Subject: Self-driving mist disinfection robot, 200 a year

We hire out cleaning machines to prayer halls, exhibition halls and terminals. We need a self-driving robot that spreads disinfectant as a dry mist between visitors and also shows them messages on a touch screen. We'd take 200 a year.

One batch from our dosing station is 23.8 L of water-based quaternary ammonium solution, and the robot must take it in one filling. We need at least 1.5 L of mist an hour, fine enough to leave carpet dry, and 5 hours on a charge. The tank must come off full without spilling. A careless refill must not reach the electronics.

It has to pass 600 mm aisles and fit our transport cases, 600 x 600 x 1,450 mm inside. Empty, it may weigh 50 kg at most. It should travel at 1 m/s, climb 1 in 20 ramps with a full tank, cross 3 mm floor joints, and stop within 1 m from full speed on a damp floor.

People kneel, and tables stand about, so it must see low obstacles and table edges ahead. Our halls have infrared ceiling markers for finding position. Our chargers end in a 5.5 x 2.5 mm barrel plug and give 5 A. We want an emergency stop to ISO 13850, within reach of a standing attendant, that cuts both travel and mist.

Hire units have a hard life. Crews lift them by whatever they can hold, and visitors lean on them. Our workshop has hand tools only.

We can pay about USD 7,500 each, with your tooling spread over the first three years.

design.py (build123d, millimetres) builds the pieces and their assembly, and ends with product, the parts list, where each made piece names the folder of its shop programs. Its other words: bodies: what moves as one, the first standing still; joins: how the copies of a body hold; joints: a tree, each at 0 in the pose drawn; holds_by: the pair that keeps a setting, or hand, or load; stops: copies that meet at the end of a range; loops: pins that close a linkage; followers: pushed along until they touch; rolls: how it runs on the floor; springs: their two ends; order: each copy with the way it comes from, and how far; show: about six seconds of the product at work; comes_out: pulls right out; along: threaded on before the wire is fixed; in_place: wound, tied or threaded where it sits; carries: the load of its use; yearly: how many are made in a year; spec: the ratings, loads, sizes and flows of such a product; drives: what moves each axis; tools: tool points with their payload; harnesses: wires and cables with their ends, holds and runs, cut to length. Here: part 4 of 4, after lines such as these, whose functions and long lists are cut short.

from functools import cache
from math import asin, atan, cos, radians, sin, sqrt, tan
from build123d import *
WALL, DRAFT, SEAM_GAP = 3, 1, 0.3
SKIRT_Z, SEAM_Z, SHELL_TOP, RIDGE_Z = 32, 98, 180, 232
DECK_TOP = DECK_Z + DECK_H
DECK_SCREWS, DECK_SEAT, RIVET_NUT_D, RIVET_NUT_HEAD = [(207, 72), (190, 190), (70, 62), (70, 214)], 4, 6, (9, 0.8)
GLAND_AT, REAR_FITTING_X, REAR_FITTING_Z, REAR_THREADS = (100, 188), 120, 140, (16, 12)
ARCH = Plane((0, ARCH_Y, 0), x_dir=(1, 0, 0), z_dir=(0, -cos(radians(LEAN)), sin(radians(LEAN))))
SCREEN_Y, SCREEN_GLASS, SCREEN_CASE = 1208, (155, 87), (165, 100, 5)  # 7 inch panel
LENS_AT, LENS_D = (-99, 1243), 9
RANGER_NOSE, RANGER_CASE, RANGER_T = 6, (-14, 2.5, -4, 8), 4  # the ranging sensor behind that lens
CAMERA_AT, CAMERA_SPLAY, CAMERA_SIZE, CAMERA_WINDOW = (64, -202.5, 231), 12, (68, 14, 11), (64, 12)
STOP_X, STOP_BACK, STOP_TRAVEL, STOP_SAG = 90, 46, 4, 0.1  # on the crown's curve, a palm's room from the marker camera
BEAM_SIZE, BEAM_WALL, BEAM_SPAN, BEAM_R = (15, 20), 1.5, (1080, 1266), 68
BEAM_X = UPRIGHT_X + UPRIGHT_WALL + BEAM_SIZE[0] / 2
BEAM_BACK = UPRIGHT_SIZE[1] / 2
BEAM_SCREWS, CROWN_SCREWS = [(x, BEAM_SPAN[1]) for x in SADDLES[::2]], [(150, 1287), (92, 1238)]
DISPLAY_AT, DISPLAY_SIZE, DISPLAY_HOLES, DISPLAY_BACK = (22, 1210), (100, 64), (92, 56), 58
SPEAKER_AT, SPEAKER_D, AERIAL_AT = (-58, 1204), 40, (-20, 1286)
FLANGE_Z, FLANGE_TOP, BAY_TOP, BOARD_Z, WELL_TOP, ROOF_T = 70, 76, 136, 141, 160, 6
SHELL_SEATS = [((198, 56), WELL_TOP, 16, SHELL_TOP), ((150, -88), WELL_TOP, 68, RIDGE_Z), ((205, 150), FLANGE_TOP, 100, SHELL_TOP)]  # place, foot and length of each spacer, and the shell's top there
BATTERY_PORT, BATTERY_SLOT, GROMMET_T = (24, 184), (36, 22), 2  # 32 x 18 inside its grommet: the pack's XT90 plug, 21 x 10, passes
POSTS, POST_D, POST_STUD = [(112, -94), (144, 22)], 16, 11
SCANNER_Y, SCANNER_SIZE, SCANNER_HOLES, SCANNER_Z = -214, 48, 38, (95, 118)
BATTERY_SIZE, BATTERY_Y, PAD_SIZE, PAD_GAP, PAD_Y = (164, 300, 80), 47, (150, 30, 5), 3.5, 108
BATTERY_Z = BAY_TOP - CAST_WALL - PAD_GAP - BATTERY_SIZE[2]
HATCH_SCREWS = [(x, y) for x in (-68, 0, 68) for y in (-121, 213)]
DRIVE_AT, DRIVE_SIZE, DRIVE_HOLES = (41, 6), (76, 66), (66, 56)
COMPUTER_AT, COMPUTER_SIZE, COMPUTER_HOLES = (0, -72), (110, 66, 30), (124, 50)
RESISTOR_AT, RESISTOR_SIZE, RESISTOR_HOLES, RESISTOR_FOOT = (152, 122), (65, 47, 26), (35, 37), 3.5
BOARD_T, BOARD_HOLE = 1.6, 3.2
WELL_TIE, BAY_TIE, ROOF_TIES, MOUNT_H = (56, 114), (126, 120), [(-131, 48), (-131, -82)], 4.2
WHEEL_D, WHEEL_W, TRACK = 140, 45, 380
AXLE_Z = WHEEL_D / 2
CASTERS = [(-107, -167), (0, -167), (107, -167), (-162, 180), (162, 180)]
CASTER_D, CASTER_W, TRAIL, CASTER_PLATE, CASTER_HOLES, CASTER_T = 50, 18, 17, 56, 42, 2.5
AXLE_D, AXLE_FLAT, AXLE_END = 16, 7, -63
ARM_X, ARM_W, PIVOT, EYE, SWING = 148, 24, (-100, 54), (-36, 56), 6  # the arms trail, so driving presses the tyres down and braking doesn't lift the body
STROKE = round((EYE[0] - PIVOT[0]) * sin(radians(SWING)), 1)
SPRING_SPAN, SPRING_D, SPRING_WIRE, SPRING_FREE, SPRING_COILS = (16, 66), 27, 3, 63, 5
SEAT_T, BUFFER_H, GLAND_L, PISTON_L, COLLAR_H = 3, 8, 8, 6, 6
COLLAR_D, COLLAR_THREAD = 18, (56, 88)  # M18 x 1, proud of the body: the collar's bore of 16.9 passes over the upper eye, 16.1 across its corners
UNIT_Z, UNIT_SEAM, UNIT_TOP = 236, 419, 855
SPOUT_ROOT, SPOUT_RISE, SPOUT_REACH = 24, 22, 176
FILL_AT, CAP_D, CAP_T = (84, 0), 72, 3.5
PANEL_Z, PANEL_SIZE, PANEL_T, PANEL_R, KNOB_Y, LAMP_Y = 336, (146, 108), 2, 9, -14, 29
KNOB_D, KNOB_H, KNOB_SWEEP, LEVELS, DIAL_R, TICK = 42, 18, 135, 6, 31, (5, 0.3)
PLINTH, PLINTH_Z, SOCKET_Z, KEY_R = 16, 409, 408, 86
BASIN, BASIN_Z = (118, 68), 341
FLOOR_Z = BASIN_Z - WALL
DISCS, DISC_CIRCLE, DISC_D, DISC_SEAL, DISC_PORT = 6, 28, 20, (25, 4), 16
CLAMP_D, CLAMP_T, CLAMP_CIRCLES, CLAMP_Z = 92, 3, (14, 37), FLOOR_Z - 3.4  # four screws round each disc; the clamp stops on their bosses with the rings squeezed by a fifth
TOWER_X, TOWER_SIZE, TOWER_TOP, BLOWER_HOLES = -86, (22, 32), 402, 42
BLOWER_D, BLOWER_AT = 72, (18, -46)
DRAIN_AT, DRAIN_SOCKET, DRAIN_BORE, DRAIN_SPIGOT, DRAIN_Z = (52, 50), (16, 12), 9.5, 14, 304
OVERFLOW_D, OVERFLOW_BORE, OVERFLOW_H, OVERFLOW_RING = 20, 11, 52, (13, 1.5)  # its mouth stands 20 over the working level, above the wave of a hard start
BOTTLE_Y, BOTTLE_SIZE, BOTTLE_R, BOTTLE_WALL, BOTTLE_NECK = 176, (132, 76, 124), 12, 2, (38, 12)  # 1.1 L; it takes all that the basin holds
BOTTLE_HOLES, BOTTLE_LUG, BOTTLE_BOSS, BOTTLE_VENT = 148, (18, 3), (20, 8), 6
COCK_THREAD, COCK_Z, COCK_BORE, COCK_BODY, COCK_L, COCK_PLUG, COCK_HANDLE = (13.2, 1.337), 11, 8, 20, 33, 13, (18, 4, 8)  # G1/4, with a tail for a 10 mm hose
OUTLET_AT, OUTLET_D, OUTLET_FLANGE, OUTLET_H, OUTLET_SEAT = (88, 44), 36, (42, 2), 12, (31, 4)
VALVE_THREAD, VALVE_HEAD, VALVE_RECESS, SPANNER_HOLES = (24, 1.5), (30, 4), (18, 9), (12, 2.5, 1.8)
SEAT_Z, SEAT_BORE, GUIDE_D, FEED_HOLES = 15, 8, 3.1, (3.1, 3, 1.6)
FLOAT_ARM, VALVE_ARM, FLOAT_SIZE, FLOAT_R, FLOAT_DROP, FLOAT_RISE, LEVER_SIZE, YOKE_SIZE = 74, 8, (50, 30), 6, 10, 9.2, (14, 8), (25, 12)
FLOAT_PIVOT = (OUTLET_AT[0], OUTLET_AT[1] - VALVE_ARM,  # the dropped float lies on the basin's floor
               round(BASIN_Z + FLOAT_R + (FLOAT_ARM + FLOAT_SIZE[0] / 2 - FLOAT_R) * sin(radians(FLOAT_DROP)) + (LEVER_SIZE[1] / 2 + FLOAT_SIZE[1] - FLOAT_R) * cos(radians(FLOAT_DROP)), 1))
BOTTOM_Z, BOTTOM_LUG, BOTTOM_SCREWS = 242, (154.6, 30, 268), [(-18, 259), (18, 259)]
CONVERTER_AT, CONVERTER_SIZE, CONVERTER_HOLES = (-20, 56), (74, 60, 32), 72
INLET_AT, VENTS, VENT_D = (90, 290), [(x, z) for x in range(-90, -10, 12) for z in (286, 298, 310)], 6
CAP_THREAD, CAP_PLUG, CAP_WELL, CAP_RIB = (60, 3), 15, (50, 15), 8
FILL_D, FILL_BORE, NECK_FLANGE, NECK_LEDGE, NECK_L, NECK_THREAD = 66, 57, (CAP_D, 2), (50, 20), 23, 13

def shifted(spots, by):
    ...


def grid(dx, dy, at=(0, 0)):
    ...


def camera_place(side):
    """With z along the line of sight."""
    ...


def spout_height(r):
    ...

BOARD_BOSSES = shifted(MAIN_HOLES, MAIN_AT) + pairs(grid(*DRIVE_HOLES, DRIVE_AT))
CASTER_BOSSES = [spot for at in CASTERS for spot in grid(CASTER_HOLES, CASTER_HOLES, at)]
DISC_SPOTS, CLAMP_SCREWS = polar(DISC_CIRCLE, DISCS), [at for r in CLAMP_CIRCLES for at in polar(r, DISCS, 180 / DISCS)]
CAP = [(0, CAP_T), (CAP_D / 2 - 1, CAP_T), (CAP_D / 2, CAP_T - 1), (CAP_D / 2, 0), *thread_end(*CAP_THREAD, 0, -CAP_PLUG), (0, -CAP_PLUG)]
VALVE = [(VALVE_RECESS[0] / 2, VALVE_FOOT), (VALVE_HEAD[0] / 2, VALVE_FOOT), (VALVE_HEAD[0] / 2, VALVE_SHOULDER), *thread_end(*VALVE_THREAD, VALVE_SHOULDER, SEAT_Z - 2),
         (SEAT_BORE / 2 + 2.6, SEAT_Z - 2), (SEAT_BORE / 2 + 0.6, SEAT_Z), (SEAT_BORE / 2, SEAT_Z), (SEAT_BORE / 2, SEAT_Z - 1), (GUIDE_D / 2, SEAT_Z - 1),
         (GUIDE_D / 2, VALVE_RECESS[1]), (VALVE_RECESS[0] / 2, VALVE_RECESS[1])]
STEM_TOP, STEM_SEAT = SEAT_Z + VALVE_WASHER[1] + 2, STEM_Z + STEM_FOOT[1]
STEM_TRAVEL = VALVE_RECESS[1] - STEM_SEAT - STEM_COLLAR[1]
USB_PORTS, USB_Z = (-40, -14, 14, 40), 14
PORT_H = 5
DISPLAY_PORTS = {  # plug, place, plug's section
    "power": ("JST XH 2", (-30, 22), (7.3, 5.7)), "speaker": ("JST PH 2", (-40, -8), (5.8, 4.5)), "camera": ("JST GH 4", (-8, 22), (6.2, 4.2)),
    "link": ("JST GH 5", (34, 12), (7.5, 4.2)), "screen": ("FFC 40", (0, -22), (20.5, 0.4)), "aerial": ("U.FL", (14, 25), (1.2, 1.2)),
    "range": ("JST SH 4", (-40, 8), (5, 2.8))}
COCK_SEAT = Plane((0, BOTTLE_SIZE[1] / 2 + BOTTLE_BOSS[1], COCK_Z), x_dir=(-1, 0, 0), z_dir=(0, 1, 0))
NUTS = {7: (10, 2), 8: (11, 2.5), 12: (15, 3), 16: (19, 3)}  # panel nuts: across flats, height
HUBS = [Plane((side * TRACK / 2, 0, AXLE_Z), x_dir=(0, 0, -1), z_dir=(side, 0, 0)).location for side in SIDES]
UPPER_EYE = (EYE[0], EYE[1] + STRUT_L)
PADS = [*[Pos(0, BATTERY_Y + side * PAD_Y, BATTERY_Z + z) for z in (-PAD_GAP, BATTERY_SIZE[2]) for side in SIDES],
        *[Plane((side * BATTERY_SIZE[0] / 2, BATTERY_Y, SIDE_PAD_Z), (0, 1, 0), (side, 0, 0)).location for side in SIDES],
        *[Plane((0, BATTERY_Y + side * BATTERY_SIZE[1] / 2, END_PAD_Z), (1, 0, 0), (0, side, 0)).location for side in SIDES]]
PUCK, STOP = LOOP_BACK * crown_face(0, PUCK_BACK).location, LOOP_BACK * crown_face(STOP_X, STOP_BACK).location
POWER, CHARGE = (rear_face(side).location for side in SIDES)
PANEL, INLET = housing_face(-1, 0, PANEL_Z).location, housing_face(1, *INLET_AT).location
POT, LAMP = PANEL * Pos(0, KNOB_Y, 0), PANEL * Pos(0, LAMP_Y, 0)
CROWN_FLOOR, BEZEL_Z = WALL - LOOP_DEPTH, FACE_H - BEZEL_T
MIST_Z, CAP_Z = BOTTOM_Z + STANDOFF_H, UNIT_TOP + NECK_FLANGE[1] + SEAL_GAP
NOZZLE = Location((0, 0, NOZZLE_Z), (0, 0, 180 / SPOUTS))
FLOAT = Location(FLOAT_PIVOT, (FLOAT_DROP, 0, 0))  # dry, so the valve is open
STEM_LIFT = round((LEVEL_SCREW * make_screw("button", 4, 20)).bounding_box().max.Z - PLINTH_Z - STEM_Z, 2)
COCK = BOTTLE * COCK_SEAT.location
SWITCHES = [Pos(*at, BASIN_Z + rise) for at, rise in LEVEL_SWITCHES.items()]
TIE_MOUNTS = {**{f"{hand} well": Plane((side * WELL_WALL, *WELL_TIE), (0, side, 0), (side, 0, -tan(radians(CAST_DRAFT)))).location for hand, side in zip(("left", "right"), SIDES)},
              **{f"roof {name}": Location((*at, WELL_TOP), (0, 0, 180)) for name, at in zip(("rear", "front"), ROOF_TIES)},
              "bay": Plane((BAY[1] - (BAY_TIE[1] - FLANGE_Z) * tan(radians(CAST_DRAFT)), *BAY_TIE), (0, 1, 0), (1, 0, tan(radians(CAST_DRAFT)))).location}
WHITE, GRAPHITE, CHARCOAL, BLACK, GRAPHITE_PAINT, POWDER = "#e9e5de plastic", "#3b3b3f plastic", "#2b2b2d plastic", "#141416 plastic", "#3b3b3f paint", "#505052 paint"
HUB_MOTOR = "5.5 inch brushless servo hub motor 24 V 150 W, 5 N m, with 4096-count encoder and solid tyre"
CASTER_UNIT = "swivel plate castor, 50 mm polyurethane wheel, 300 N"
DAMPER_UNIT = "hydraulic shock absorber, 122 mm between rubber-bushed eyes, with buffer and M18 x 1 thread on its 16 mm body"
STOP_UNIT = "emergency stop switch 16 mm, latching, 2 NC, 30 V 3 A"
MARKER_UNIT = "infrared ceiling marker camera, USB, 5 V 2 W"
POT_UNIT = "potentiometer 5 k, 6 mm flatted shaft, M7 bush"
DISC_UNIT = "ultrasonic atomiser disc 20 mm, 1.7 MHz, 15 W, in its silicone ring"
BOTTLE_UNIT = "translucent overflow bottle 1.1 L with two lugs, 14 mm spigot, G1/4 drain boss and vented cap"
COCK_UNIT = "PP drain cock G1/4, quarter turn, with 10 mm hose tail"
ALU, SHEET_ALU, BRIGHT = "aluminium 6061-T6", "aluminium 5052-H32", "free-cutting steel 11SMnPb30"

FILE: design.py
HANDS = {1: ("left", -1), 2: ("right", 1)}
UP, DOWN, FRONT, REAR, ACROSS = [0, 0, 1], [0, 0, -1], [0, -1, 0], [0, 1, 0], [1, 0, 0]


def xyz(vector):
    return [round(v, 4) for v in vector]


def on_loop(x, along, forward):
    return xyz(ARCH.from_local_coords((x, along, forward)))


def out_of(place, way=1):
    return xyz(Plane(place).z_dir * way)


def spot(place, z=0):
    return xyz((place * Pos(0, 0, z)).position)


ALONG, FORWARD, BACKWARD = xyz(ARCH.y_dir), xyz(ARCH.z_dir), xyz(-ARCH.z_dir)


def made(material, finish, *names, **more):
    return {name: {"folder": name.lower().replace(" ", "_"), "material": material, "finish": finish, **more} for name in names}


def standard(size, *names, **more):
    return {name: {"bought": size, **more} for name in names}


def unit(name, finish, grams, *threads, **more):
    return {"bought": name, "finish": finish, "grams": grams, **({"threads": list(threads)} if threads else {}), **more}


def thread(male, d, pitch, z0, z1, at=(0, 0)):
    return {"male": male, "d": d, "pitch": pitch, "from": [*at, z0], "to": [*at, z1]}


def copies(name, last, first=1):
    return [f"{name}-{n}" for n in range(first, last + 1)]


def put(names, way=None, travel=40):
    return {"put": [names] if isinstance(names, str) else names, **({"from": way, "travel": travel} if way else {})}


def group(name, *steps):
    return {"group": name, "steps": list(steps)}


def hinge(name, on, at, axis, **more):
    return {"name": name, "type": "hinge", "on": on, "moves": name, "at": list(at), "axis": axis, **more}


def motor_parts(n, turning):
    names = ("Motor hub", "Motor rotor", "Motor cover", "Encoder ring", "Tyre") if turning else ("Motor axle", "Motor stator", "Motor winding", "Encoder board")
    return [f"{name}-{n}" for name in names] + copies("Bearing outer ring" if turning else "Bearing inner ring", 2 * n, 2 * n - 1)


def suspension_bodies(n):
    hand = HANDS[n][0]
    return {f"{hand} arm": [f"Swing arm-{n}", f"Axle nut-{n}", f"Axle set screw-{n}", f"Strut pin-{2 * n - 1}", f"Strut clip-{2 * n - 1}", *copies("Pivot bush", 2 * n, 2 * n - 1), *motor_parts(n, False)],
            f"{hand} wheel": motor_parts(n, True),
            f"{hand} strut": [f"Damper body-{n}", f"Spring collar-{n}"],
            f"{hand} rod": [f"Damper rod-{n}", f"Bump stop-{n}"]}


def suspension_joints(hand, side):
    x = side * ARM_X
    return [hinge(f"{hand} arm", "frame", (x, *PIVOT), ACROSS, range=[-SWING, SWING]),
            hinge(f"{hand} wheel", f"{hand} arm", (side * TRACK / 2, 0, AXLE_Z), ACROSS),
            hinge(f"{hand} strut", "frame", (x, *UPPER_EYE), ACROSS, range=[-1, 1]),
            {"name": f"{hand} rod", "type": "slide", "on": f"{hand} strut", "moves": f"{hand} rod", "at": [x, *EYE], "axis": UP, "range": [-STROKE, STROKE]}]


def suspension_steps(n):
    hand, side = HANDS[n]
    out, inward = [side, 0, 0], [-side, 0, 0]
    clip, strut_clip = (xyz(-Plane((0, 0, 0), z_dir=way).x_dir) for way in (inward, out))
    return [
        group(f"{hand} strut", put([f"Damper rod-{n}", f"Damper body-{n}", f"Bump stop-{n}"]), put(f"Strut spring-{n}", UP, 120), put(f"Spring collar-{n}", UP, 70)),
        group(f"{hand} clevis", put(f"Pivot clevis-{n}"), put(copies("Clevis dowel", 2 * n, 2 * n - 1), UP)),
        group(f"{hand} drive", put(f"Swing arm-{n}"), put(f"Pivot bush-{2 * n - 1}", [-1, 0, 0], 20), put(f"Pivot bush-{2 * n}", ACROSS, 20), put(f"@{hand} clevis", FRONT),
              put(f"Pivot pin-{n}", out, 60), put(f"Pivot clip-{n}", clip, 20), put(f"@{hand} strut", UP, 50), put(f"Strut pin-{2 * n - 1}", inward), put(f"Strut clip-{2 * n - 1}", strut_clip, 20),
              put(motor_parts(n, False) + motor_parts(n, True), out, 60), put(f"Axle nut-{n}", inward), put(f"Axle set screw-{n}", DOWN)),
        put(f"@{hand} drive", DOWN, 170), put(copies("Clevis screw", 2 * n, 2 * n - 1), DOWN, 50),
        put(f"Strut bracket-{n}", UP), put(copies("Bracket screw", 2 * n, 2 * n - 1), UP), put(f"Strut pin-{2 * n}", inward), put(f"Strut clip-{2 * n}", strut_clip, 10)]


# Rails
#   VBAT    25.6 V, 25 A   battery, through its own fuse and F1 of the main board; the charger feeds it through a diode and F2 (7.5 A)
#   VRELAY  25.6 V, 25 A   30 A relay K2, whose coil runs through the stop switch's second contact; precharged through R1 before it closes
#   VDRIVE  25.6 V, 20 A   30 A relay K1, in series with K2, whose coil runs through the first contact; 10 A fuse for each drive board
#   VMIST   25.6 V, 7.5 A  from VRELAY through F5; the converter makes 36 V, 4 A of it, of which the discs take 2.5 A
#   VLOGIC  25.6 V, 3 A    woken by the power button; it also keeps the drive boards' logic alive while the relays are open
#   12 V    2 x 3 A        two step-down converters on VLOGIC: one for the computer, one for head, relays and controller
#   5 V     2 A            USB, from the computer and from the display board
# Each hub motor and its encoder: its drive board, by the motor lead. The motors brake electrically: after a stop the drive boards short their windings,
# and with no supply at all they feed the brake resistor, on main board J11.
# Scanner and depth cameras: computer, by their USB leads. Marker camera, range sensor, screen, speaker and aerial: display board.
# Battery gauge: main board J13, over CAN. The charge socket's switch: main board J12; a plug in the socket, or a broken wire, holds both relays open.
# Stop switch: main board J9, by its own lead and the head power harness. Discs, blower, level switches, knob and lamp: mist board J4 to J14.


def on_board(copy, ref, **more):
    return {"board": copy, "ref": ref, **more}


def on_unit(copy, by, at, out, **more):
    return {"on": copy, "by": by, "at": xyz(at), "out": out, **more}


def display_port(name, **more):
    by, at, _ = DISPLAY_PORTS[name]
    return on_unit("Display board-1", by, on_loop(*shifted([at], DISPLAY_AT)[0], BOARD_T + PORT_H - DISPLAY_BACK), FORWARD, row=ACROSS, **more)


def usb_port(k):
    return on_unit("Navigation computer-1", "USB-A", (USB_PORTS[k], COMPUTER_AT[1] - COMPUTER_SIZE[1] / 2, BOARD_Z + USB_Z), FRONT, row=ACROSS, keyed="any port serves")


def battery_lead(x, pitch):
    return on_unit("Battery-1", "lead", (BATTERY_PORT[0] + x, BATTERY_PORT[1], BATTERY_Z + BATTERY_SIZE[2]), UP, row=ACROSS, pitch=pitch)


def level_switch(n):
    return on_unit(f"Level switch-{n}", "lead", spot(SWITCHES[n - 1], -14), DOWN, row=ACROSS, pitch=2)


def stop_plug(side, mate, **more):
    """One half of the plug pair on top of the crown beam, where the head parts from the frame."""
    return {"by": "JST SM 4", "at": on_loop(-40, 1284, -24), "out": [side, 0, 0], "row": FORWARD, "mates": mate, **more}


def tied(name, d):
    place = TIE_MOUNTS[name]
    return {"tie": f"Tie mount-{list(TIE_MOUNTS).index(name) + 1}", "at": spot(place, MOUNT_H + d / 2), "along": xyz(Plane(place).y_dir)}


def crown_ties(side, d):
    front = BEAM_SIZE[1] / 2 - BEAM_BACK + d / 2
    corner = (side * (BEAM_X - BEAM_R + BEAM_R * sqrt(0.5)), BEAM_SPAN[1] - BEAM_R + BEAM_R * sqrt(0.5))
    return {"corner": {"tie": "Crown beam-1", "at": on_loop(*corner, front), "along": xyz((ARCH.y_dir - ARCH.x_dir * side).normalized()), "after": "@beam"},
            "head": {"tie": "Crown beam-1", "at": on_loop(side * 124, BEAM_SPAN[1], front), "along": [-side, 0, 0], "after": "@beam"}}


def up_the_upright(side):
    return [on_loop(side * x, along, forward) for x, along, forward in ((200, 212, -34), (226, 222, -34), (239, 255, -34), (240, 950, -34), (241, 1060, -16), (241, 1190, -16))]


def loom(a, b, size, amps, *cores, first=(1, 1)):
    """Wires from pin to pin, each given as its net and its colour."""
    return [[core.split()[0], f"{a}.{first[0] + k}", f"{b}.{first[1] + k}", f"{size} {core.split()[1]}", amps] for k, core in enumerate(cores)]


def lead(name, after, a, b, way, wires=(), cover=None, **cable):
    """A harness of one run; way: its free length, then the places that it is led through."""
    return {"name": name, "after": after, "ends": {"a": a, "b": b}, "runs": [{"via": ["a", *way, "b"], **({"cover": cover} if cover else {})}],
            **({"cables": [{"from": "a", "to": "b", **cable}]} if cable else {"wires": wires})}


def drive_harnesses(n):
    hand, side = HANDS[n]
    board, supply = f"Drive board-{n}", f"V{hand.upper()}>VMOTOR red"
    return [
        {"name": f"{hand.title()} motor lead", "after": "Board screw-1",
         "ends": {"motor": on_unit(f"Motor axle-{n}", "lead", spot(HUBS[n - 1], AXLE_END), [-side, 0, 0], pitch=0.8), "phases": on_board(board, "J3"), "encoder": on_board(board, "J4")},
         "holds": {"well": tied(f"{hand} well", 5.8)},
         "runs": [{"via": ["motor", 105, [side * 107, 12, 68], [side * 101, 44, 76], "well"], "cover": "sleeve"},
                  {"via": ["well", 85, [side * 108, 36, 138], [side * 108, 12, 145], "phases"], "cover": "sleeve"},
                  ["well", 120, [side * 100, 26, 136], [side * 100, 8 * side, 156], [side * 84, DRIVE_AT[1] + 13 * side, 165], "encoder"]],
         "wires": loom("motor", "phases", "AWG18 silicone", 7, "U yellow", "V green", "W blue")
         + loom("motor", "encoder", "AWG26", 0.02, "+3V3 red", "GND black", "ENC_A white", "ENC_B grey", "ENC_PWM orange", "TEMP brown", first=(4, 1))},
        lead(f"{hand.title()} drive supply", "Board screw-1", on_board(MAIN, f"J{n + 2}", keyed="either socket serves"), on_board(board, "J1", keyed="either lead serves"), [75, [side * 14, 36, 171]], loom("a", "b", "AWG16 silicone", 7, "GND black", supply)),
        lead(f"{hand.title()} drive bus", "Board screw-1", on_board(MAIN, f"J{n + 5}", keyed="by length"), on_board(board, "J2", keyed="by length"), [100 if side < 0 else 75, [side * 30, 34 + 10 * side, 164]],
             loom("a", "b", "AWG24", 0.1, "GND black", "CANH yellow", "CANL green", f"{'GND' if side < 0 else '+3V3'}>SIDE white", "VLOGIC red"), "twisted")]


MAIN, MIST, MIST_BAY = "Main board-1", "Mist board-1", "Panel nut M12-1"
MIST_CORES = ("VMIST brown", "GND blue", "RUN white", "LOW black")
STOP_CORES = ("+12V orange", "COIL1 yellow", "+12V orange", "COIL2 violet")
HARNESSES = [
    *drive_harnesses(1), *drive_harnesses(2),
    lead("Battery lead", "Hatch screw-1", battery_lead(-5, 6), on_board(MAIN, "J1"),
         [168, [16, 200, 162], [-14, 234, 158], [-46, 226, 150]], loom("a", "b", "AWG10 silicone", 20, "GND black", "BAT red"), "sleeve"),
    lead("Gauge lead", "Hatch screw-1", battery_lead(10, 1.6), on_board(MAIN, "J13"),
         [80, [33, 182, 164], [16, 168, 168]], loom("a", "b", "AWG24", 0.05, "GND black", "CANH yellow", "CANL green"), "twisted"),
    {"name": "Brake lead", "after": "Board screw-1",
     "ends": {"resistor": on_unit("Brake resistor-1", "lead", (RESISTOR_AT[0] - RESISTOR_SIZE[0] / 2, RESISTOR_AT[1], FLANGE_TOP + 12), [-1, 0, 0], row=REAR, pitch=5), "main": on_board(MAIN, "J11")},
     "holds": {"bay": tied("bay", 6)},
     "runs": [{"via": ["resistor", 45, "bay", 105, [96, 140, 160], [74, 156, 170], "main"], "cover": "sleeve"}],
     "wires": loom("resistor", "main", "AWG16 silicone", 10, "BRAKE white") + loom("resistor", "main", "AWG16 silicone", 10, "GND black", first=(2, 3))},
    lead("Computer lead", "Board screw-1", on_board(MAIN, "J8"), on_unit("Navigation computer-1", "JST XH 4", (0, COMPUTER_AT[1] + COMPUTER_SIZE[1] / 2, BOARD_Z + USB_Z), REAR, row=ACROSS),
         [120, [0, 55, 164], [0, 0, 157]], loom("a", "b", "AWG22", 1.8, "+12V_PC red", "GND black") + loom("a", "b", "AWG26", 0.01, "TXD white", "RXD green", first=(3, 3)), "twisted"),
    lead("Power button lead", "@shell", on_board(MAIN, "J10"), on_unit("Power button-1", "solder", spot(POWER, -24), out_of(POWER, -1), row=ACROSS, pitch=6),
         [110, [-95, 175, 164]], loom("a", "b", "AWG24", 0.01, "BUTTON white", "GND black"), "twisted"),
    {"name": "Charge lead", "after": "@shell",
     "ends": {"main": on_board(MAIN, "J2"), "switch": on_board(MAIN, "J12"), "socket": on_unit("Charge socket-1", "solder", spot(CHARGE, -14), out_of(CHARGE, -1), row=ACROSS, pitch=4)},
     "runs": [{"via": ["main", 120, [66, 185, 168], [100, 214, 142], "socket"], "cover": "sleeve"}, ["socket", 135, [112, 210, 146], [78, 172, 166], "switch"]],
     "wires": loom("main", "socket", "AWG18", 5, "CHARGE red", "GND black") + loom("switch", "socket", "AWG24", 0.01, "PLUG white", first=(1, 3))},
    {"name": "Head power", "after": "Upright screw-8",
     "ends": {"main": on_board(MAIN, "J9"), "display": display_port("power"), "stop": stop_plug(-1, "Stop lead.b", after="Beam screw-1")},
     "holds": {"rear": tied("roof rear", 4.4), "front": tied("roof front", 4.4), **crown_ties(-1, 4.4)},
     "runs": [{"via": ["main", 90, [-95, 80, 168], [-122, 72, 168], "rear", 135, [-126, -36, 166], "front", 1205, [-150, -122, 180], *up_the_upright(-1), "corner", 104, on_loop(-170, 1266, -21), "head"], "cover": "braid"},
              ["head", 141, on_loop(-80, 1254, -17), on_loop(-25, 1238, -24), "display"],
              {"via": ["head", 75, on_loop(-80, 1282, -19), "stop"], "cover": "twisted"}],
     "wires": loom("main", "display", "AWG24", 1.1, "+12V red", "GND black") + loom("main", "stop", "AWG24", 0.08, *STOP_CORES, first=(3, 1))},
    lead("Stop lead", "Display screw-1", on_unit("Stop switch-1", "solder", spot(STOP, -18), out_of(STOP, -1), row=FORWARD, pitch=3), stop_plug(1, "Head power.stop", after="Beam screw-1"),
         [135, on_loop(80, 1284, -22), on_loop(40, 1284, -22)], loom("a", "b", "AWG24", 0.08, *STOP_CORES), "twisted"),
    {"name": "Head data", "after": "Upright screw-8", "ends": {"computer": usb_port(3), "display": display_port("link")}, "holds": crown_ties(1, 3.6),
     "runs": [["computer", 1280, [62, -150, 164], [120, -146, 186], *up_the_upright(1), "corner", 104, on_loop(170, 1266, -21), "head", 116, on_loop(76, 1252, -12), on_loop(58, 1228, -22), "display"]],
     "cables": [{"kind": "USB cable", "d": 3.6, "from": "computer", "to": "display", "amps": 0.1}]},
    lead("Scanner lead", "Plate screw-1", on_unit("Laser scanner-1", "lead", (0, SCANNER_Y + SCANNER_SIZE / 2, WELL_TOP - 16), REAR), usb_port(1), [67], kind="USB cable", d=3.6, amps=0.4),
    *[lead(f"{hand.title()} camera lead", "Plate screw-1", on_unit(f"Depth camera-{n}", "lead", spot(camera_place(side) * Pos(0, -CAMERA_SIZE[1] / 2, 0)), DOWN), usb_port(side + 1),
           [116 if side < 0 else 126, [side * 60, -196, 196], [USB_PORTS[side + 1] + side * 8, -160, 174]], kind="USB cable", d=3, amps=0.4) for n, (hand, side) in HANDS.items()],
    lead("Marker camera lead", "Beam screw-1", on_unit("Marker camera-1", "lead", spot(PUCK, -9), out_of(PUCK, -1)), display_port("camera"),
         [110, on_loop(3, 1276, -17), on_loop(10, 1246, -16)], kind="USB cable", d=2.6, amps=0.4),
    lead("Speaker lead", "Display screw-1", on_unit("Speaker-1", "solder", on_loop(*SPEAKER_AT, CROWN_FLOOR + 16), FORWARD, row=ALONG, pitch=5), display_port("speaker"),
         [60, on_loop(-38, 1203, -34)], loom("a", "b", "AWG26", 0.6, "SPK+ red", "SPK- black"), "twisted"),
    lead("Aerial lead", "Display screw-1", on_unit("Aerial-1", "lead", on_loop(AERIAL_AT[0] + 20, AERIAL_AT[1], CROWN_FLOOR + 0.8), ACROSS), display_port("aerial", exit=ALONG),
         [75, on_loop(22, 1274, -60)], kind="coax", d=1.13, amps=0),
    lead("Range sensor lead", "Beam screw-1", on_unit("Range sensor-1", "lead", on_loop(LENS_AT[0] - 8, LENS_AT[1], BEZEL_Z - WALL - RANGER_T), BACKWARD, row=ACROSS, pitch=1), display_port("range"),
         [145, on_loop(-106, 1226, -10), on_loop(-84, 1200, -20), on_loop(-44, 1220, -22)], loom("a", "b", "AWG28", 0.1, "GND black", "+3V3 red", "SDA blue", "SCL yellow"), "twisted"),
    lead("Screen ribbon", "Beam screw-1", display_port("screen"), on_unit("Screen-1", "FFC 40", on_loop(DISPLAY_AT[0], SCREEN_Y, BEZEL_Z - SCREEN_CASE[2]), BACKWARD, row=ACROSS),
         [120, on_loop(DISPLAY_AT[0], 1176, -30), on_loop(DISPLAY_AT[0], 1218, -10)], kind="FFC 40-way 0.5 pitch", amps=0.3),
    {"name": "Mist unit lead", "after": "Deck gasket-1",
     "ends": {"main": on_board(MAIN, "J5"), "jacket": {"by": "strip", "at": [*GLAND_AT, SHELL_TOP], "along": UP}, "unit": on_unit("Mist inlet-1", "M12 power 4", spot(INLET, 10), out_of(INLET), after="@tank", fitted_in_place=True)},
     "holds": {"gland": {"by": "Cable gland-1", "at": [*GLAND_AT, DECK_TOP + 12], "along": UP}},
     "runs": [["main", 84, [82, 152, 171], [96, 175, 160], "jacket", 28, "gland", 116, [94, 204, 264], "unit"]],
     "wires": loom("main", "jacket", "0.75 mm2", 4.2, *MIST_CORES[:2]) + loom("main", "jacket", "0.75 mm2", 0.01, *MIST_CORES[2:], first=(3, 3)),
     "cables": [{"kind": "4x0.75 cable", "d": 6.4, "from": "jacket", "to": "unit", "cores": [[core.split()[0], str(k), str(k), core.split()[1], 4.2 if k < 3 else 0.01] for k, core in enumerate(MIST_CORES, 1)]}]},
    {"name": "Mist inlet lead", "after": MIST_BAY,
     "ends": {"inlet": on_unit("Mist inlet-1", "solder", spot(INLET, -10), out_of(INLET, -1), row=ACROSS, pitch=2.8), "board": on_board(MIST, "J1")},
     "holds": {"tape": {"by": "tape", "on": "Mist housing-1", "at": [INLET_AT[0], 30, FLOOR_Z - 2.6], "along": FRONT}},
     "runs": [{"via": ["inlet", 90, "tape", 132, "board"], "cover": "sleeve"}],
     "wires": loom("inlet", "board", "AWG18", 4.2, *MIST_CORES[:2]) + loom("inlet", "board", "AWG22", 0.01, *MIST_CORES[2:], first=(3, 3))},
    *[lead(f"Converter {name}", "Converter screw-1", on_unit("Converter-1", "lead", (CONVERTER_AT[0] + CONVERTER_SIZE[0] / 2, y, BOTTOM_Z + 14), ACROSS, row=UP, pitch=4), on_board(MIST, ref), way,
           loom("a", "b", "AWG18", amps, plus) + loom("a", "b", "AWG18", amps, "GND black", first=(2, minus)), "twisted")
      for name, y, ref, way, amps, plus, minus in (("input", 42, "J2", [110, [52, 32, 272], [78, 4, 285]], 4, "VMIST red", 2), ("output", 32, "J3", [90, [44, 20, 270], [62, 0, 283]], 2.6, "+36V yellow", 3))],
    *[lead(f"Disc {k} lead", MIST_BAY, on_unit(f"Atomiser disc-{DISC_SPOTS.index(at) + 1}", "lead", (*at, (FLOOR_Z + CLAMP_Z) / 2 - 0.6), DOWN, row=ACROSS, pitch=4), on_board(MIST, f"J{k + 6}", keyed="any channel serves"),
           [140, [17 * k - 58, 52 if at[1] > 1 else at[1] / 2 - 52, 298]], loom("a", "b", "AWG24 silicone", 0.6, f"DISC{k} yellow", "GND black"), "twisted") for k, at in enumerate(sorted(DISC_SPOTS, key=lambda at: (round(at[0]), at[1])), 1)],
    lead("Blower lead", MIST_BAY, on_unit("Blower-1", "lead", (TOWER_X + TOWER_SIZE[0] / 2 + 2, 0, CLAMP_Z + BLOWER_AT[1]), ACROSS, row=UP, pitch=2), on_board(MIST, "J4"),
         [110, [-54, -26, 308]], loom("a", "b", "AWG24", 0.2, "VFAN red", "FAN black"), "twisted"),
    lead("Dry switch lead", MIST_BAY, on_board(MIST, "J5", keyed="red housing"), level_switch(1), [130, [-96, -72, 298]], loom("a", "b", "AWG26", 0.01, "DRY white", "GND black"), "twisted"),
    lead("Flood switch lead", MIST_BAY, on_board(MIST, "J14", keyed="blue housing"), level_switch(3), [150, [-104, -76, 294]], loom("a", "b", "AWG26", 0.01, "FLOOD blue", "GND black"), "twisted"),
    {"name": "Refill switch lead", "after": MIST_BAY, "ends": {"board": on_board(MIST, "J13", keyed="white housing"), "switch": level_switch(2)},
     "holds": {"tape": {"by": "tape", "on": "Blower-1", "at": [TOWER_X + TOWER_SIZE[0] / 2 + 3, -6, 314], "along": REAR}},
     "runs": [{"via": ["board", 125, [-58, -66, 312], "tape", 65, "switch"], "cover": "twisted"}],
     "wires": loom("board", "switch", "AWG26", 0.01, "REFILL grey", "GND black")},
    {"name": "Panel", "after": MIST_BAY,
     "ends": {"board": on_board(MIST, "J6", fitted_in_place=True), "knob": on_unit("Potentiometer-1", "solder", spot(POT, -12), out_of(POT, -1), row=ACROSS, pitch=5), "lamp": on_unit("Lamp-1", "lead", spot(LAMP, PANEL_T - 14), out_of(LAMP, -1), row=ACROSS, pitch=2.5)},
     "holds": {"tape": {"by": "tape", "on": "Mist housing-1", "at": spot(PANEL * Pos(-30, 0, 0), -WALL - 1), "along": UP}},
     "runs": [{"via": ["board", 120, [36, -84, 296], "knob"], "cover": "twisted"}, {"via": ["board", 130, [-44, -88, 296], "tape", 60, "lamp"], "cover": "twisted"}],
     "wires": loom("board", "knob", "AWG26", 0.01, "+3V3 red", "KNOB white", "GND black") + loom("board", "lamp", "AWG26", 0.01, "LAMP green", "LIT blue", first=(4, 1))},
]

product = {
    "name": "Mist disinfection robot",
    "yearly": 200,
    "pieces": {
        **made("aluminium A356", "aluminium", "Chassis"),
        **made(ALU, "aluminium", "Swing arm", "Pivot clevis", "Strut bracket", "Left foot", "Right foot", "Nut bar"),
        **made(ALU, "aluminium", "Tray post", threads=[thread(True, 8, 1.25, -2, -POST_STUD)]),
        **made(BRIGHT, "zinc steel", "Pivot pin", "Strut pin"),
        **made("phosphor bronze", "bronze", "Pivot bush"),
        **made("spring steel", "steel", "Strut spring"),
        **made("stainless steel 304", "stainless steel", "Valve spring"),
        **made("silicone", "white rubber", "Valve pad", "Valve gasket", "Cap gasket"),
        **made("stainless steel 316", "stainless steel", "Valve stem"),
        **made("foam", "black foam", "Battery pad", "Retainer cushion", "Deck gasket"),
        **made("galvanised steel DX51D", "zinc steel", "Battery hatch", "Sensor plate"),
        **made("steel DC01", POWDER, "Left retainer", "Right retainer", "Retainer ear", "Retainer tie"),
        **made("stainless steel 304", POWDER, "Mounting tray"),
        **made(SHEET_ALU, "aluminium", "Disc clamp", "Housing floor"),
        **made("aluminium 6063-T6", "#48484c paint", "Upright"),
        **made("aluminium 6061-T4", "aluminium", "Crown beam"),
        **made("ABS", WHITE, "Belly pan", "Base shell", "Side trim"),
        **made("ABS", GRAPHITE, "Front trim"),
        **made("ABS", GRAPHITE_PAINT, "Chin"),
        **made("ABS", "#4f7f80 plastic", "Deck"),
        **made("PC-ABS", WHITE, "Crown back"),
        **made("PC-ABS", GRAPHITE_PAINT, "Crown front"),
        **made("PA12", GRAPHITE_PAINT, "Camera pod"),
        **made("acrylic", BLACK, "Screen bezel"),
        **made("acrylic", "#1d262e plastic", "Control panel"),
        **made("PP", WHITE, "Mist housing", "Nozzle body", "Nozzle top", "Mist baffle", "Valve yoke", "Float lever"),
        **made("PP", WHITE, "Valve body", threads=[thread(True, *VALVE_THREAD, VALVE[4][1], VALVE[7][1])]),
        **made("HDPE", WHITE, "Tank", "Riser", "Breather pipe", "Overflow pipe"),
        **made("HDPE", WHITE, "Tank outlet", threads=[thread(False, *VALVE_THREAD, OUTLET_SEAT[1], OUTLET_H)]),
        **made("HDPE", WHITE, "Fill neck", threads=[thread(False, *CAP_THREAD, NECK_FLANGE[1], -NECK_THREAD)]),
        **made("HDPE", CHARCOAL, "Grip strip", "Tank cover"),
        **made("HDPE", CHARCOAL, "Fill cap", threads=[thread(True, *CAP_THREAD, CAP[5][1], -CAP_PLUG)]),
        **made(ALU, "aluminium", "Knob"),
        **made("FR4", "green plastic", "Main board", "Drive board", "Mist board"),
        "Motor axle": unit(HUB_MOTOR, "steel", 130, thread(True, AXLE_D, 1.5, AXLE_END + 11, AXLE_END)),
        "Motor stator": unit(HUB_MOTOR, "steel", 570),
        "Motor winding": unit(HUB_MOTOR, "copper", 330),
        "Encoder board": unit(HUB_MOTOR, "green plastic", 10),
        "Bearing inner ring": unit(HUB_MOTOR, "steel", 12),
        "Bearing outer ring": unit(HUB_MOTOR, "steel", 27),
        "Motor rotor": unit(HUB_MOTOR, "blackened steel", 290),
        "Motor hub": unit(HUB_MOTOR, "black paint", 230),
        "Motor cover": unit(HUB_MOTOR, "black paint", 130),
        "Encoder ring": unit(HUB_MOTOR, BLACK, 7),
        "Tyre": unit(HUB_MOTOR, "black rubber", 250),
        "Caster plate": unit(CASTER_UNIT, "zinc steel", 75),
        "Caster fork": unit(CASTER_UNIT, "blackened steel", 60),
        "Caster wheel": unit(CASTER_UNIT, "black rubber", 35),
        "Damper rod": unit(DAMPER_UNIT, "chrome", 38),
        "Damper body": unit(DAMPER_UNIT, "black paint", 70, thread(True, COLLAR_D, 1, *COLLAR_THREAD)),
        "Bump stop": unit(DAMPER_UNIT, "black rubber", 1, material="rubber NR"),
        "Spring collar": unit("spring collar M18 x 1 for the shock absorber", "aluminium", 6, thread(False, COLLAR_D, 1, -SEAT_T, COLLAR_H)),
        "Battery": unit("LiFePO4 battery pack 25.6 V 30 Ah with protection board, 25 A fuse, thermistor, coulomb-counting gauge, XT90 lead and isolated CAN lead", "#24486e plastic", 7000),
        "Grommet": unit("open oval grommet for a 36 x 22 slot in a 6 mm wall", "black rubber", 3, material="rubber EPDM"),
        "Brake resistor": unit("aluminium-housed resistor 0.68 ohm 100 W, with leads", "aluminium", 115),
        "Laser scanner": unit("2D laser scanner, 25 m, USB, 5 V 2 W", BLACK, 150, *[thread(False, 3, 0.5, WELL_TOP, WELL_TOP - 8, at) for at in grid(SCANNER_HOLES, SCANNER_HOLES)]),
        "Depth camera": unit("wide-angle stereo depth camera module, 120 x 80 degrees, from 0.2 m, USB, 5 V 2 W", BLACK, 30),
        "Navigation computer": unit("fanless navigation computer, 12 V 15 W, four USB ports", "black paint", 320),
        "Display board": unit("Android display board with wireless module, 12 V 5 W", "green plastic", 55),
        "Screen": unit("7 inch touch screen module, 1024 x 600, 3 W", "#45423f plastic", 170),
        "Sensor lens": unit("infrared window 9 mm", "#2c3a4c plastic", 1),
        "Range sensor": unit("time-of-flight ranging module, 8 x 8 zones over 60 x 60 degrees, 3.5 m, I2C, 3.3 V 0.3 W, with lead", BLACK, 2),
        "Speaker": unit("loudspeaker 40 mm, 4 ohm 3 W", BLACK, 25),
        "Aerial": unit("adhesive 2.4 GHz aerial with U.FL lead", BLACK, 2),
        "Marker camera": unit(MARKER_UNIT, WHITE, 60, thread(True, 16, 1, 0, -9)),
        "Marker window": unit(MARKER_UNIT, BLACK, 1),
        "Stop switch": unit(STOP_UNIT, "yellow plastic", 12, thread(True, 16, 1, 0, -9)),
        "Stop button": unit(STOP_UNIT, "red plastic", 6),
        "Power button": unit("push button 16 mm, 36 V 2 A", "stainless steel", 14, thread(True, 16, 1, 0, -12)),
        "Charge socket": unit("DC panel socket 5.5 x 2.5 with break contact, M12, 36 V 10 A", "chrome", 7, thread(True, 12, 1, 0, -14)),
        "Cable gland": unit("cable gland M12 x 1.5 for 3 to 6.5 mm cable, IP68", BLACK, 5, thread(True, 12, 1.5, 0, -8)),
        "Gland nut": unit("gland lock nut M12 x 1.5", BLACK, 1, thread(False, 12, 1.5, 0, 4)),
        "Mist inlet": unit("M12 power panel socket, 4 poles, 12 A, IP67", "chrome", 14, thread(True, 12, 1, 0, -10)),
        "Atomiser disc": unit(DISC_UNIT, "chrome", 3),
        "Atomiser seal": unit(DISC_UNIT, "black rubber", 1, material="silicone"),
        "Blower": unit("waterproof blower 72 mm, 24 V 4 W", BLACK, 85),
        "Level switch": unit("PP reed float switch M8 with gasket, 50 V 0.5 A", WHITE, 9, thread(True, 8, 1, 0, -14)),
        "Float": unit("solid float 50 x 30 of foamed PP, 0.6 g/cm3, with M4 thread", WHITE, 34, thread(False, 4, 0.7, 0, -10)),
        "Strainer": unit("tank filler basket strainer 56 x 60, PP with 0.5 mm mesh", WHITE, 10),
        "Breather tip": unit("silicone hose 6 x 9, 45 long", "white rubber", 2, material="silicone", flexible=True),
        "Drain hose": unit("silicone hose 13 x 18, 135 long", "white rubber", 19, material="silicone", flexible=True),
        "Hose clamp": unit("spring band hose clamp 18 mm", "stainless steel", 3),
        "Catch bottle": unit(BOTTLE_UNIT, WHITE, 140, {"male": False, "d": COCK_THREAD[0], "pitch": COCK_THREAD[1], "from": spot(COCK_SEAT.location), "to": spot(COCK_SEAT.location, -BOTTLE_BOSS[1] - BOTTLE_WALL)}, material="HDPE"),
        "Bottle cap": unit(BOTTLE_UNIT, CHARCOAL, 6, material="HDPE"),
        "Drain cock": unit(COCK_UNIT, WHITE, 7, thread(True, *COCK_THREAD, 0, -BOTTLE_BOSS[1]), material="PP"),
        "Cock plug": unit(COCK_UNIT, CHARCOAL, 3, material="PP"),
        "Converter": unit("DC converter 24 V to 36 V, 150 W, potted in its heat sink", "aluminium", 270),
        "Potentiometer": unit(POT_UNIT, "zinc steel", 7, thread(True, 7, 0.75, -WALL, 5)),
        "Potentiometer shaft": unit(POT_UNIT, "aluminium", 2),
        "Lamp": unit("panel LED 8 mm, green, 20 mA", "#cfe6b8 plastic", 3, thread(True, 8, 1, 0, -14)),
        **{f"{name} spacer": unit(f"hexagon spacer M4 x {length}, male and female", "zinc steel", round(0.32 * length), thread(True, 4, 0.7, 0, -6), thread(False, 4, 0.7, length, length - 10))
           for name, (_, _, length, _) in zip(("Shell", "Ridge", "Rear"), SHELL_SEATS)},
        "Rivet nut": unit("blind rivet nut M4, closed end, knurled, grip 2.5 to 4.5", "aluminium", 1, thread(False, 4, 0.7, -5, -13.5), set=True),
        "Tie mount": unit("adhesive cable tie mount 13 x 13", WHITE, 1),
        **{f"Panel nut M{d}": unit(f"panel nut M{d} x {pitch}", "stainless steel", d / 8 - 0.2, thread(False, d, pitch, 0, NUTS[d][1])) for d, pitch in ((7, 0.75), (8, 1), (12, 1), (16, 1))},
        **standard("ISO2338 4x16", "Clevis dowel", "Foot dowel", "Upright dowel"),
        **standard("ISO4035 M16x1.5", "Axle nut"),
        **standard("ISO4026 M8x16", "Axle set screw"),
        **standard("ISO4026 M4x16", "Knob set screw"),
        **standard("DIN6799 7", "Pivot clip", "Strut clip"),
        **standard("ISO7045 M3x30", "Float pin", finish="stainless steel"),
        **standard("ISO10511 M3", "Float nut", finish="stainless steel"),
        **standard("ISO4762 M5x35", "Clevis screw"),
        **standard("ISO4762 M5x16", "Bracket screw", "Upright screw"),
        **standard("ISO4762 M6x20", "Foot screw"),
        **standard("ISO7380 M4x6", "Retainer screw", finish="stainless steel"),
        **standard("ISO7380 M4x8", "Hatch screw", "Floor screw", "Converter screw", "Front trim screw", finish="stainless steel"),
        **standard("ISO7380 M4x10", "Plate screw", "Pan screw", "Resistor screw", "Trim screw", finish="stainless steel"),
        **standard("ISO7380 M4x12", "Shell screw", finish="stainless steel"),
        **standard("ISO7380 M4x16", "Deck screw", "Float screw", finish="stainless steel"),
        **standard("ISO7380 M4x20", "Level screw", finish="stainless steel"),
        **standard("ISO4032 M4", "Level nut", finish="stainless steel"),
        **standard("ISO7380 M5x10", "Tie bolt", finish="stainless steel"),
        **standard("ISO7380 M5x12", "Caster screw", "Spigot screw", finish="stainless steel"),
        **standard("ISO7380 M6x20", "Tray screw", finish="stainless steel"),
        **standard("ISO7045 M3x8", "Board screw", "Computer screw", "Scanner screw", "Mist board screw", finish="stainless steel"),
        **standard("TAPPING 2.9x9.5", "Camera screw", "Display screw"),
        **standard("TAPPING 2.9x19", "Pod screw"),
        **standard("TAPPING 3.5x9.5", "Blower screw", "Bottle screw", finish="stainless steel"),
        **standard("TAPPING 3.5x13", "Basin screw", finish="stainless steel"),
        **standard("TAPPING 3.5x13", "Crown screw"),
        **standard("TAPPING 3.5x32", "Beam screw"),
        **standard("TAPPING 4.2x13", "Chin screw"),
        **standard("CLINCH M4", "Clinch nut", material="stainless steel 420", finish="stainless steel"),
        **standard("STANDOFF M3x8", "Standoff"),
        **standard("ORING 13x1.5", "Overflow O-ring", material="rubber EPDM"),
    },
    "bodies": {
        "frame": ["Chassis-1"],
        **suspension_bodies(1), **suspension_bodies(2),
        **{f"swivel {n}": [f"Caster fork-{n}"] for n in range(1, len(CASTERS) + 1)},
        **{f"caster {n}": [f"Caster wheel-{n}"] for n in range(1, len(CASTERS) + 1)},
        "knob": ["Knob-1", "Knob set screw-1", "Potentiometer shaft-1"],
        "float": ["Float lever-1", "Float-1", "Float screw-1", "Level screw-1", "Level nut-1"],
        "valve": ["Valve stem-1", "Valve pad-1", "Valve spring-1"],
        "stop": ["Stop button-1"],
        "cap": ["Fill cap-1", "Cap gasket-1"],
        "drain": ["Cock plug-1"],
    },
    "joins": [
        *[[f"Pivot bush-{k}", f"Swing arm-{(k + 1) // 2}", "press"] for k in range(1, 5)],
        *[[f"Clevis dowel-{k}", f"Pivot clevis-{(k + 1) // 2}", "press"] for k in range(1, 5)],
        *[[dowel, f"{hand.title()} foot-1", "press"] for n, (hand, _) in HANDS.items() for name in ("Foot dowel", "Upright dowel") for dowel in copies(name, 2 * n, 2 * n - 1)],
        ["Grommet-1", "Chassis-1", "snap"],
        *[[pad, on, "glue"] for pad, on in zip(copies("Battery pad", len(PADS)), ["Battery hatch-1"] * 2 + ["Battery-1"] * 6)],
        *[[f"Nut bar-{n}", "Crown beam-1", "glue"] for n in HANDS],
        *[[nut, "Base shell-1", "stake"] for nut in copies("Rivet nut", 2 * len(DECK_SCREWS))],
        ["Deck gasket-1", "Base shell-1", "glue"],
        ["Screen-1", "Screen bezel-1", "glue"], ["Screen bezel-1", "Crown front-1", "glue"], ["Sensor lens-1", "Crown front-1", "glue"], ["Range sensor-1", "Crown front-1", "glue"],
        ["Speaker-1", "Crown back-1", "glue"], ["Aerial-1", "Crown back-1", "glue"],
        *[[nut, sheet, "press"] for nut, sheet in zip(copies("Clinch nut", 14), ["Mounting tray-1"] * 4 + ["Retainer ear-1"] * 2 + ["Retainer ear-2"] * 2 + ["Housing floor-1"] * 6)],
        *[[standoff, "Housing floor-1", "press"] for standoff in copies("Standoff", 4)],
        *[[f"Retainer {name}-{n}", f"{hand.title()} retainer-1", how] for n, (hand, _) in HANDS.items() for name, how in (("cushion", "glue"), ("ear", "weld"))],
        ["Drain hose-1", "Mist housing-1", "press"], ["Drain hose-1", "Catch bottle-1", "press"], *[[clamp, "Drain hose-1", "clamp"] for clamp in copies("Hose clamp", 2)],
        ["Mist housing-1", "Mounting tray-1", "rests"], ["Tank-1", "Mist housing-1", "rests"], ["Mist baffle-1", "Mist housing-1", "rests"],
        *[[fitting, "Tank-1", "weld"] for fitting in ("Riser-1", "Breather pipe-1", "Tank outlet-1", "Fill neck-1", "Tank cover-1", "Grip strip-1", "Grip strip-2")],
        ["Valve yoke-1", "Mist housing-1", "weld"], ["Nozzle top-1", "Nozzle body-1", "weld"], ["Strainer-1", "Fill neck-1", "rests"],
        ["Valve pad-1", "Valve stem-1", "press"],  # stretched over the stem's tip into its groove
        ["Nozzle body-1", "Riser-1", "rests"], ["Breather tip-1", "Breather pipe-1", "press"],
        ["Overflow pipe-1", "Mist housing-1", "rests"],  # it is also gripped by its O-ring
        *[[mount, "Chassis-1", "glue"] for mount in copies("Tie mount", len(TIE_MOUNTS))],
    ],

    "joints": [
        *suspension_joints(*HANDS[1]), *suspension_joints(*HANDS[2]),
        *[hinge(f"swivel {n}", "frame", (x, y, FLANGE_Z - 9), UP) for n, (x, y) in enumerate(CASTERS, 1)],
        *[hinge(f"caster {n}", f"swivel {n}", (x, y + TRAIL, CASTER_D / 2), ACROSS) for n, (x, y) in enumerate(CASTERS, 1)],
        hinge("knob", "frame", spot(POT), out_of(POT, -1), range=[-KNOB_SWEEP, KNOB_SWEEP], holds_by=["Potentiometer-1", "Potentiometer shaft-1"]),
        hinge("float", "frame", FLOAT_PIVOT, ACROSS, range=[-FLOAT_DROP - FLOAT_RISE, 0], holds_by="load"),
        {"name": "valve", "type": "slide", "on": "frame", "moves": "valve", "at": [*OUTLET_AT, PLINTH_Z + SEAT_Z], "axis": UP, "range": [-STEM_LIFT, STEM_TRAVEL - STEM_LIFT]},
        {"name": "stop", "type": "slide", "on": "frame", "moves": "stop", "at": spot(STOP), "axis": out_of(STOP, -1), "range": [0, STOP_TRAVEL], "holds_by": ["Stop switch-1", "Stop button-1"]},
        {"name": "cap", "type": "screw", "pitch": CAP_THREAD[1], "on": "frame", "moves": "cap", "at": [*FILL_AT, CAP_Z], "axis": UP, "range": [0, 4 * 360], "comes_out": True},
        hinge("drain", "frame", spot(COCK, COCK_BODY / 2), UP, range=[0, 90], holds_by=["Drain cock-1", "Cock plug-1"]),
    ],
    "stops": [
        *[{"joint": f"{hand} arm", "at": SWING, "between": [f"Bump stop-{n}", f"Damper body-{n}"]} for n, (hand, _) in HANDS.items()],
        *[{"joint": f"{hand} arm", "at": -SWING, "between": [f"Damper rod-{n}", f"Damper body-{n}"]} for n, (hand, _) in HANDS.items()],
        {"joint": "float", "at": -FLOAT_DROP - FLOAT_RISE, "between": ["Float screw-1", "Tank-1"]},
        {"joint": "float", "at": 0, "between": ["Float-1", "Mist housing-1"]},
        *[{"joint": "drain", "at": at, "between": ["Cock plug-1", "Drain cock-1"]} for at in (0, 90)],
    ],
    "followers": [{"joint": "valve", "between": ["Valve stem-1", "Level screw-1"], "toward": -1}],
    "loops": [{"between": [f"{hand} rod", f"{hand} arm"], "at": [side * ARM_X, *EYE], "axis": ACROSS} for hand, side in HANDS.values()],
    "springs": [{"copy": f"Strut spring-{n}", "from": [f"{hand} rod", [side * ARM_X, EYE[0], EYE[1] + SPRING_SPAN[0]]], "to": [f"{hand} strut", [side * ARM_X, EYE[0], EYE[1] + SPRING_SPAN[1]]]}
                for n, (hand, side) in HANDS.items()]
    + [{"copy": "Valve spring-1", "from": ["valve", [*OUTLET_AT, PLINTH_Z + STEM_LIFT + STEM_SEAT]], "to": ["frame", [*OUTLET_AT, PLINTH_Z + VALVE_RECESS[1]]]}],
    "drives": [{"joint": f"{hand} wheel", "by": [f"Motor stator-{n}", f"Motor rotor-{n}"], "rated": 5, "peak": 12, "speed": 980, "brake": False} for n, (hand, _) in HANDS.items()],
    "rolls": {"along": FRONT, "wheels": [[f"{hand} wheel", f"Tyre-{n}"] for n, (hand, _) in HANDS.items()] + [[f"caster {n}", f"Caster wheel-{n}"] for n in range(1, len(CASTERS) + 1)]},
    "tools": [{"on": "Tank-1", "at": [0, 0, (UNIT_SEAM + UNIT_TOP) / 2], "payload_kg": 23.8}],
    "carries": [{"on": ["Tank-1"], "newtons": 235}],
    "harnesses": HARNESSES,
    "order": [
        put("Chassis-1"), *[{"put": [f"Tie mount-{n}"], "path": [[side * 20, 0, 0], [0, 0, -80]]} for n, (_, side) in HANDS.items()],
        *[put([f"Caster plate-{n}", f"Caster fork-{n}", f"Caster wheel-{n}"], DOWN) for n in range(1, len(CASTERS) + 1)],
        put(copies("Caster screw", len(CASTER_BOSSES)), DOWN, 80),
        *suspension_steps(1), *suspension_steps(2),
        put(["Main board-1", "Drive board-1", "Drive board-2", "Navigation computer-1", "Brake resistor-1", "Grommet-1"], UP, 90),
        put(copies("Board screw", len(BOARD_BOSSES)) + copies("Computer screw", 4) + copies("Resistor screw", 4) + copies("Tie mount", len(TIE_MOUNTS), 3), UP, 90),
        group("battery", put("Battery-1"), put(copies("Battery pad", len(PADS), 3), UP)), put("@battery", DOWN, 140),
        group("hatch", put("Battery hatch-1"), put(copies("Battery pad", 2), UP)), put("@hatch", DOWN, 80), put(copies("Hatch screw", len(HATCH_SCREWS)), DOWN, 80),
        *[step for n, (hand, side) in HANDS.items() for step in (
            group(f"{hand} foot", put(f"{hand.title()} foot-1"), put(copies("Foot dowel", 2 * n, 2 * n - 1), DOWN), put(copies("Upright dowel", 2 * n, 2 * n - 1), [side, 0, 0])),
            put(f"@{hand} foot", UP), put(copies("Foot screw", 4 * n, 4 * n - 3), UP, 90),
            put(f"Upright-{n}", [side, 0, 0]), put(copies("Upright screw", 4 * n, 4 * n - 3), [-side, 0, 0]))],
        group("pod", put("Camera pod-1"), *[put(names, out_of(camera_place(side), -1), 60) for n, (_, side) in HANDS.items() for names in (f"Depth camera-{n}", copies("Camera screw", 2 * n, 2 * n - 1))]),
        group("scanner", put("Sensor plate-1"), put("Laser scanner-1", DOWN), put(copies("Scanner screw", 4), UP)),
        group("chin", put("Chin-1"), put("@pod", FORWARD, 80), put(copies("Pod screw", 2), BACKWARD), put("@scanner", BACKWARD, 80), put(copies("Chin screw", 4), BACKWARD)),
        put("@chin", FRONT, 120), put(copies("Plate screw", 4), UP, 100),
        group("shell", put("Base shell-1"), put(copies("Rivet nut", 2 * len(DECK_SCREWS)), UP), put(["Power button-1", "Charge socket-1"], out_of(POWER)), put(["Panel nut M16-1", "Panel nut M12-2"], out_of(POWER, -1))),
        put(copies("Shell spacer", 2) + copies("Ridge spacer", 2) + copies("Rear spacer", 2), UP), put("@shell", REAR, 470), put(copies("Shell screw", 2 * len(SHELL_SEATS)), UP),
        put("Belly pan-1", DOWN, 110), put(copies("Pan screw", 6), DOWN, 60),
        group("beam", put("Crown beam-1"), put(copies("Nut bar", 2), xyz(-ARCH.y_dir), 60)),
        put("@beam", ALONG, 120), put(copies("Spigot screw", 2), ACROSS), put(copies("Spigot screw", 4, 3), [-1, 0, 0]),
        group("crown back", put("Crown back-1"), put(["Marker camera-1", "Marker window-1"], out_of(PUCK)), put(["Stop switch-1", "Stop button-1"], out_of(STOP)),
              put("Panel nut M16-2", out_of(PUCK, -1), 20), put("Panel nut M16-3", out_of(STOP, -1), 20), put(["Display board-1", "Speaker-1", "Aerial-1"], FORWARD, 90), put(copies("Display screw", 4), FORWARD, 90)),
        put("@crown back", BACKWARD, 90), put(copies("Beam screw", 2 * len(BEAM_SCREWS)), FORWARD, 70),
        group("screen", put("Screen bezel-1"), put("Screen-1", BACKWARD)),
        group("crown front", put("Crown front-1"), put("@screen", FORWARD), put("Sensor lens-1", FORWARD), put("Range sensor-1", BACKWARD)),
        put("@crown front", FORWARD), put(copies("Crown screw", 4), BACKWARD, 100),
        put(copies("Side trim", 2), BACKWARD, 90), put(copies("Trim screw", 6), BACKWARD), put(copies("Front trim", 2), FORWARD), put(copies("Front trim screw", 6), FORWARD),
        put("Deck gasket-1", UP, 20),
        group("deck", put("Deck-1"), put("Cable gland-1", UP), put("Gland nut-1", DOWN)),
        put("@deck", UP), put(copies("Deck screw", 2 * len(DECK_SCREWS)), UP),
        put(copies("Tray post", 4), UP, 90),
        *[step for n, (hand, side) in HANDS.items() for step in (
            put(f"Retainer tie-{n}", [-side, 0, 0]), put(f"Tie bolt-{n}", [-side, 0, 0]),
            group(f"{hand} retainer", put(f"{hand.title()} retainer-1"), put(f"Retainer ear-{n}", [side, 0, 0]), put(copies("Clinch nut", 2 * n + 4, 2 * n + 3), REAR), put(f"Retainer cushion-{n}", [-side, 0, 0])))],
        group("cradle", put("Mounting tray-1"), *[step for n, (hand, side) in HANDS.items() for step in (
            put(copies("Clinch nut", 2 * n, 2 * n - 1), [-side, 0, 0]), put(f"@{hand} retainer", [side, 0, 0], 80), put(copies("Retainer screw", 2 * n, 2 * n - 1), [side, 0, 0], 150))]),
        put("@cradle", UP, 60), put(copies("Tray screw", 4), UP), put(copies("Retainer screw", 8, 5), FRONT, 150),
        group("floor", put("Housing floor-1"), put(copies("Standoff", 4) + copies("Clinch nut", 10, 9), DOWN), put(copies("Clinch nut", 12, 11), ACROSS), put(copies("Clinch nut", 14, 13), [-1, 0, 0]),
              put(["Mist board-1", "Converter-1"], UP),
              put(copies("Mist board screw", 4) + copies("Converter screw", 2), UP)),
        group("level screw", put("Level screw-1"), put("Level nut-1", out_of(FLOAT, -1))),
        group("float", put("Float lever-1"), put("Float-1", out_of(FLOAT, -1)), put("Float screw-1", out_of(FLOAT)), put("@level screw", out_of(FLOAT))),
        group("overflow", put("Overflow pipe-1"), put("Overflow O-ring-1", DOWN)),
        group("mist housing", put("Mist housing-1"), put("Valve yoke-1", UP, 90), put("@float", UP, 90),
              {"put": ["Float pin-1"], "path": [[-34, 0, 0], [0, 0, 50]]}, {"put": ["Float nut-1"], "path": [[8, 0, 0], [0, 0, 50]]},
              *[put([f"Atomiser disc-{n}", f"Atomiser seal-{n}"], DOWN, 110) for n in range(1, DISCS + 1)],
              put(["Disc clamp-1", "Blower-1"], DOWN, 110), put(copies("Basin screw", len(CLAMP_SCREWS)) + copies("Blower screw", 2), DOWN, 110),
              put(copies("Level switch", len(SWITCHES)), UP, 100), put(copies("Panel nut M8", len(SWITCHES)), DOWN, 130),
              {"put": ["Drain hose-1"], "in_place": "threaded"}, {"put": ["Hose clamp-1"], "along": "Drain hose-1"},
              put(["Potentiometer-1", "Potentiometer shaft-1"], out_of(POT, -1), 25), put("Control panel-1", out_of(PANEL)), put(["Panel nut M7-1", "Lamp-1"], out_of(PANEL)),
              put("Panel nut M8-4", out_of(PANEL, -1), 15), put("Knob-1", out_of(PANEL)), put("Knob set screw-1", xyz(-Plane(PANEL).y_dir), 25),
              put("Mist inlet-1", out_of(INLET)), put("Panel nut M12-1", out_of(INLET, -1), 15),
              put("@floor", DOWN, 60), put(copies("Floor screw", 2), [-1, 0, 0]), put(copies("Floor screw", 4, 3), ACROSS), put("Mist baffle-1", UP, 90), put("@overflow", UP, 100)),
        put("@mist housing", UP, 360), put("Hose clamp-2", REAR),
        group("bottle", put(["Catch bottle-1", "Bottle cap-1"]), put(["Drain cock-1", "Cock plug-1"], REAR)), put("@bottle", REAR, 60), put(copies("Bottle screw", 2), UP, 150),
        group("valve", put("Valve body-1"), put("Valve spring-1", DOWN), put("Valve stem-1", DOWN), put(["Valve pad-1", "Valve gasket-1"], UP)),
        group("tank", put("Tank-1"), put("Riser-1", UP, 450), put("Grip strip-1", [-1, 0, 0]), put("Grip strip-2", ACROSS), put("Tank outlet-1", DOWN), put("Fill neck-1", UP),
              put("Tank cover-1", UP, 70), put("Breather pipe-1", DOWN, 450), put("Breather tip-1", DOWN), put("@valve", DOWN)),
        put("@tank", UP, 190),
        put("Strainer-1", UP, 90),
        group("cap", put("Fill cap-1"), put("Cap gasket-1", DOWN)), put("@cap", UP),
        group("nozzle", put("Nozzle body-1"), put("Nozzle top-1", UP)), put("@nozzle", UP),
    ],
    "show": [
        {"move": {"knob": KNOB_SWEEP, "float": -FLOAT_DROP}, "seconds": 0.8},
        {"move": {"roll": 700}, "seconds": 2},
        {"move": {"left arm": 4, "right arm": 4}, "seconds": 0.3},
        {"move": {"left arm": 0, "right arm": 0}, "seconds": 0.3},
        {"move": {"roll": 620, **{f"swivel {n}": 180 for n in range(1, len(CASTERS) + 1)}}, "seconds": 0.6},
        {"move": {"roll": 0}, "seconds": 1.8},
        {"move": {"knob": -KNOB_SWEEP}, "seconds": 0.8},
    ],
    "spec": {
        "size": [516, 500, 1288],
        "grams": 44000,
        "volts": 25.6, "watts": 140, "run_hours": 5,
        "flows": [{"of": "water", "bar": 0.04, "in": [OUTLET_AT[0] + SEAT_BORE, OUTLET_AT[1], PLINTH_Z + SEAT_Z + 1], "out": [OUTLET_AT[0] + SEAT_BORE, OUTLET_AT[1], PLINTH_Z + 2],
                   "open": {"float": 0}, "shut": {"float": -FLOAT_DROP, "valve": -STEM_LIFT}, "bore": 1},
                  {"of": "water", "bar": 0.02, "in": [*DRAIN_AT, BASIN_Z + OVERFLOW_H - 2], "out": spot(COCK, COCK_L - 2), "open": {"drain": 90}, "shut": {"drain": 0}, "bore": 6},
                  {"of": "air", "bar": 0.001, "in": [TOWER_X, 0, BASIN_Z], "out": spot(NOZZLE * Pos(SPOUT_REACH - 6, 0, 0), spout_height(SPOUT_REACH - 6)), "bore": 5}],
    },
}
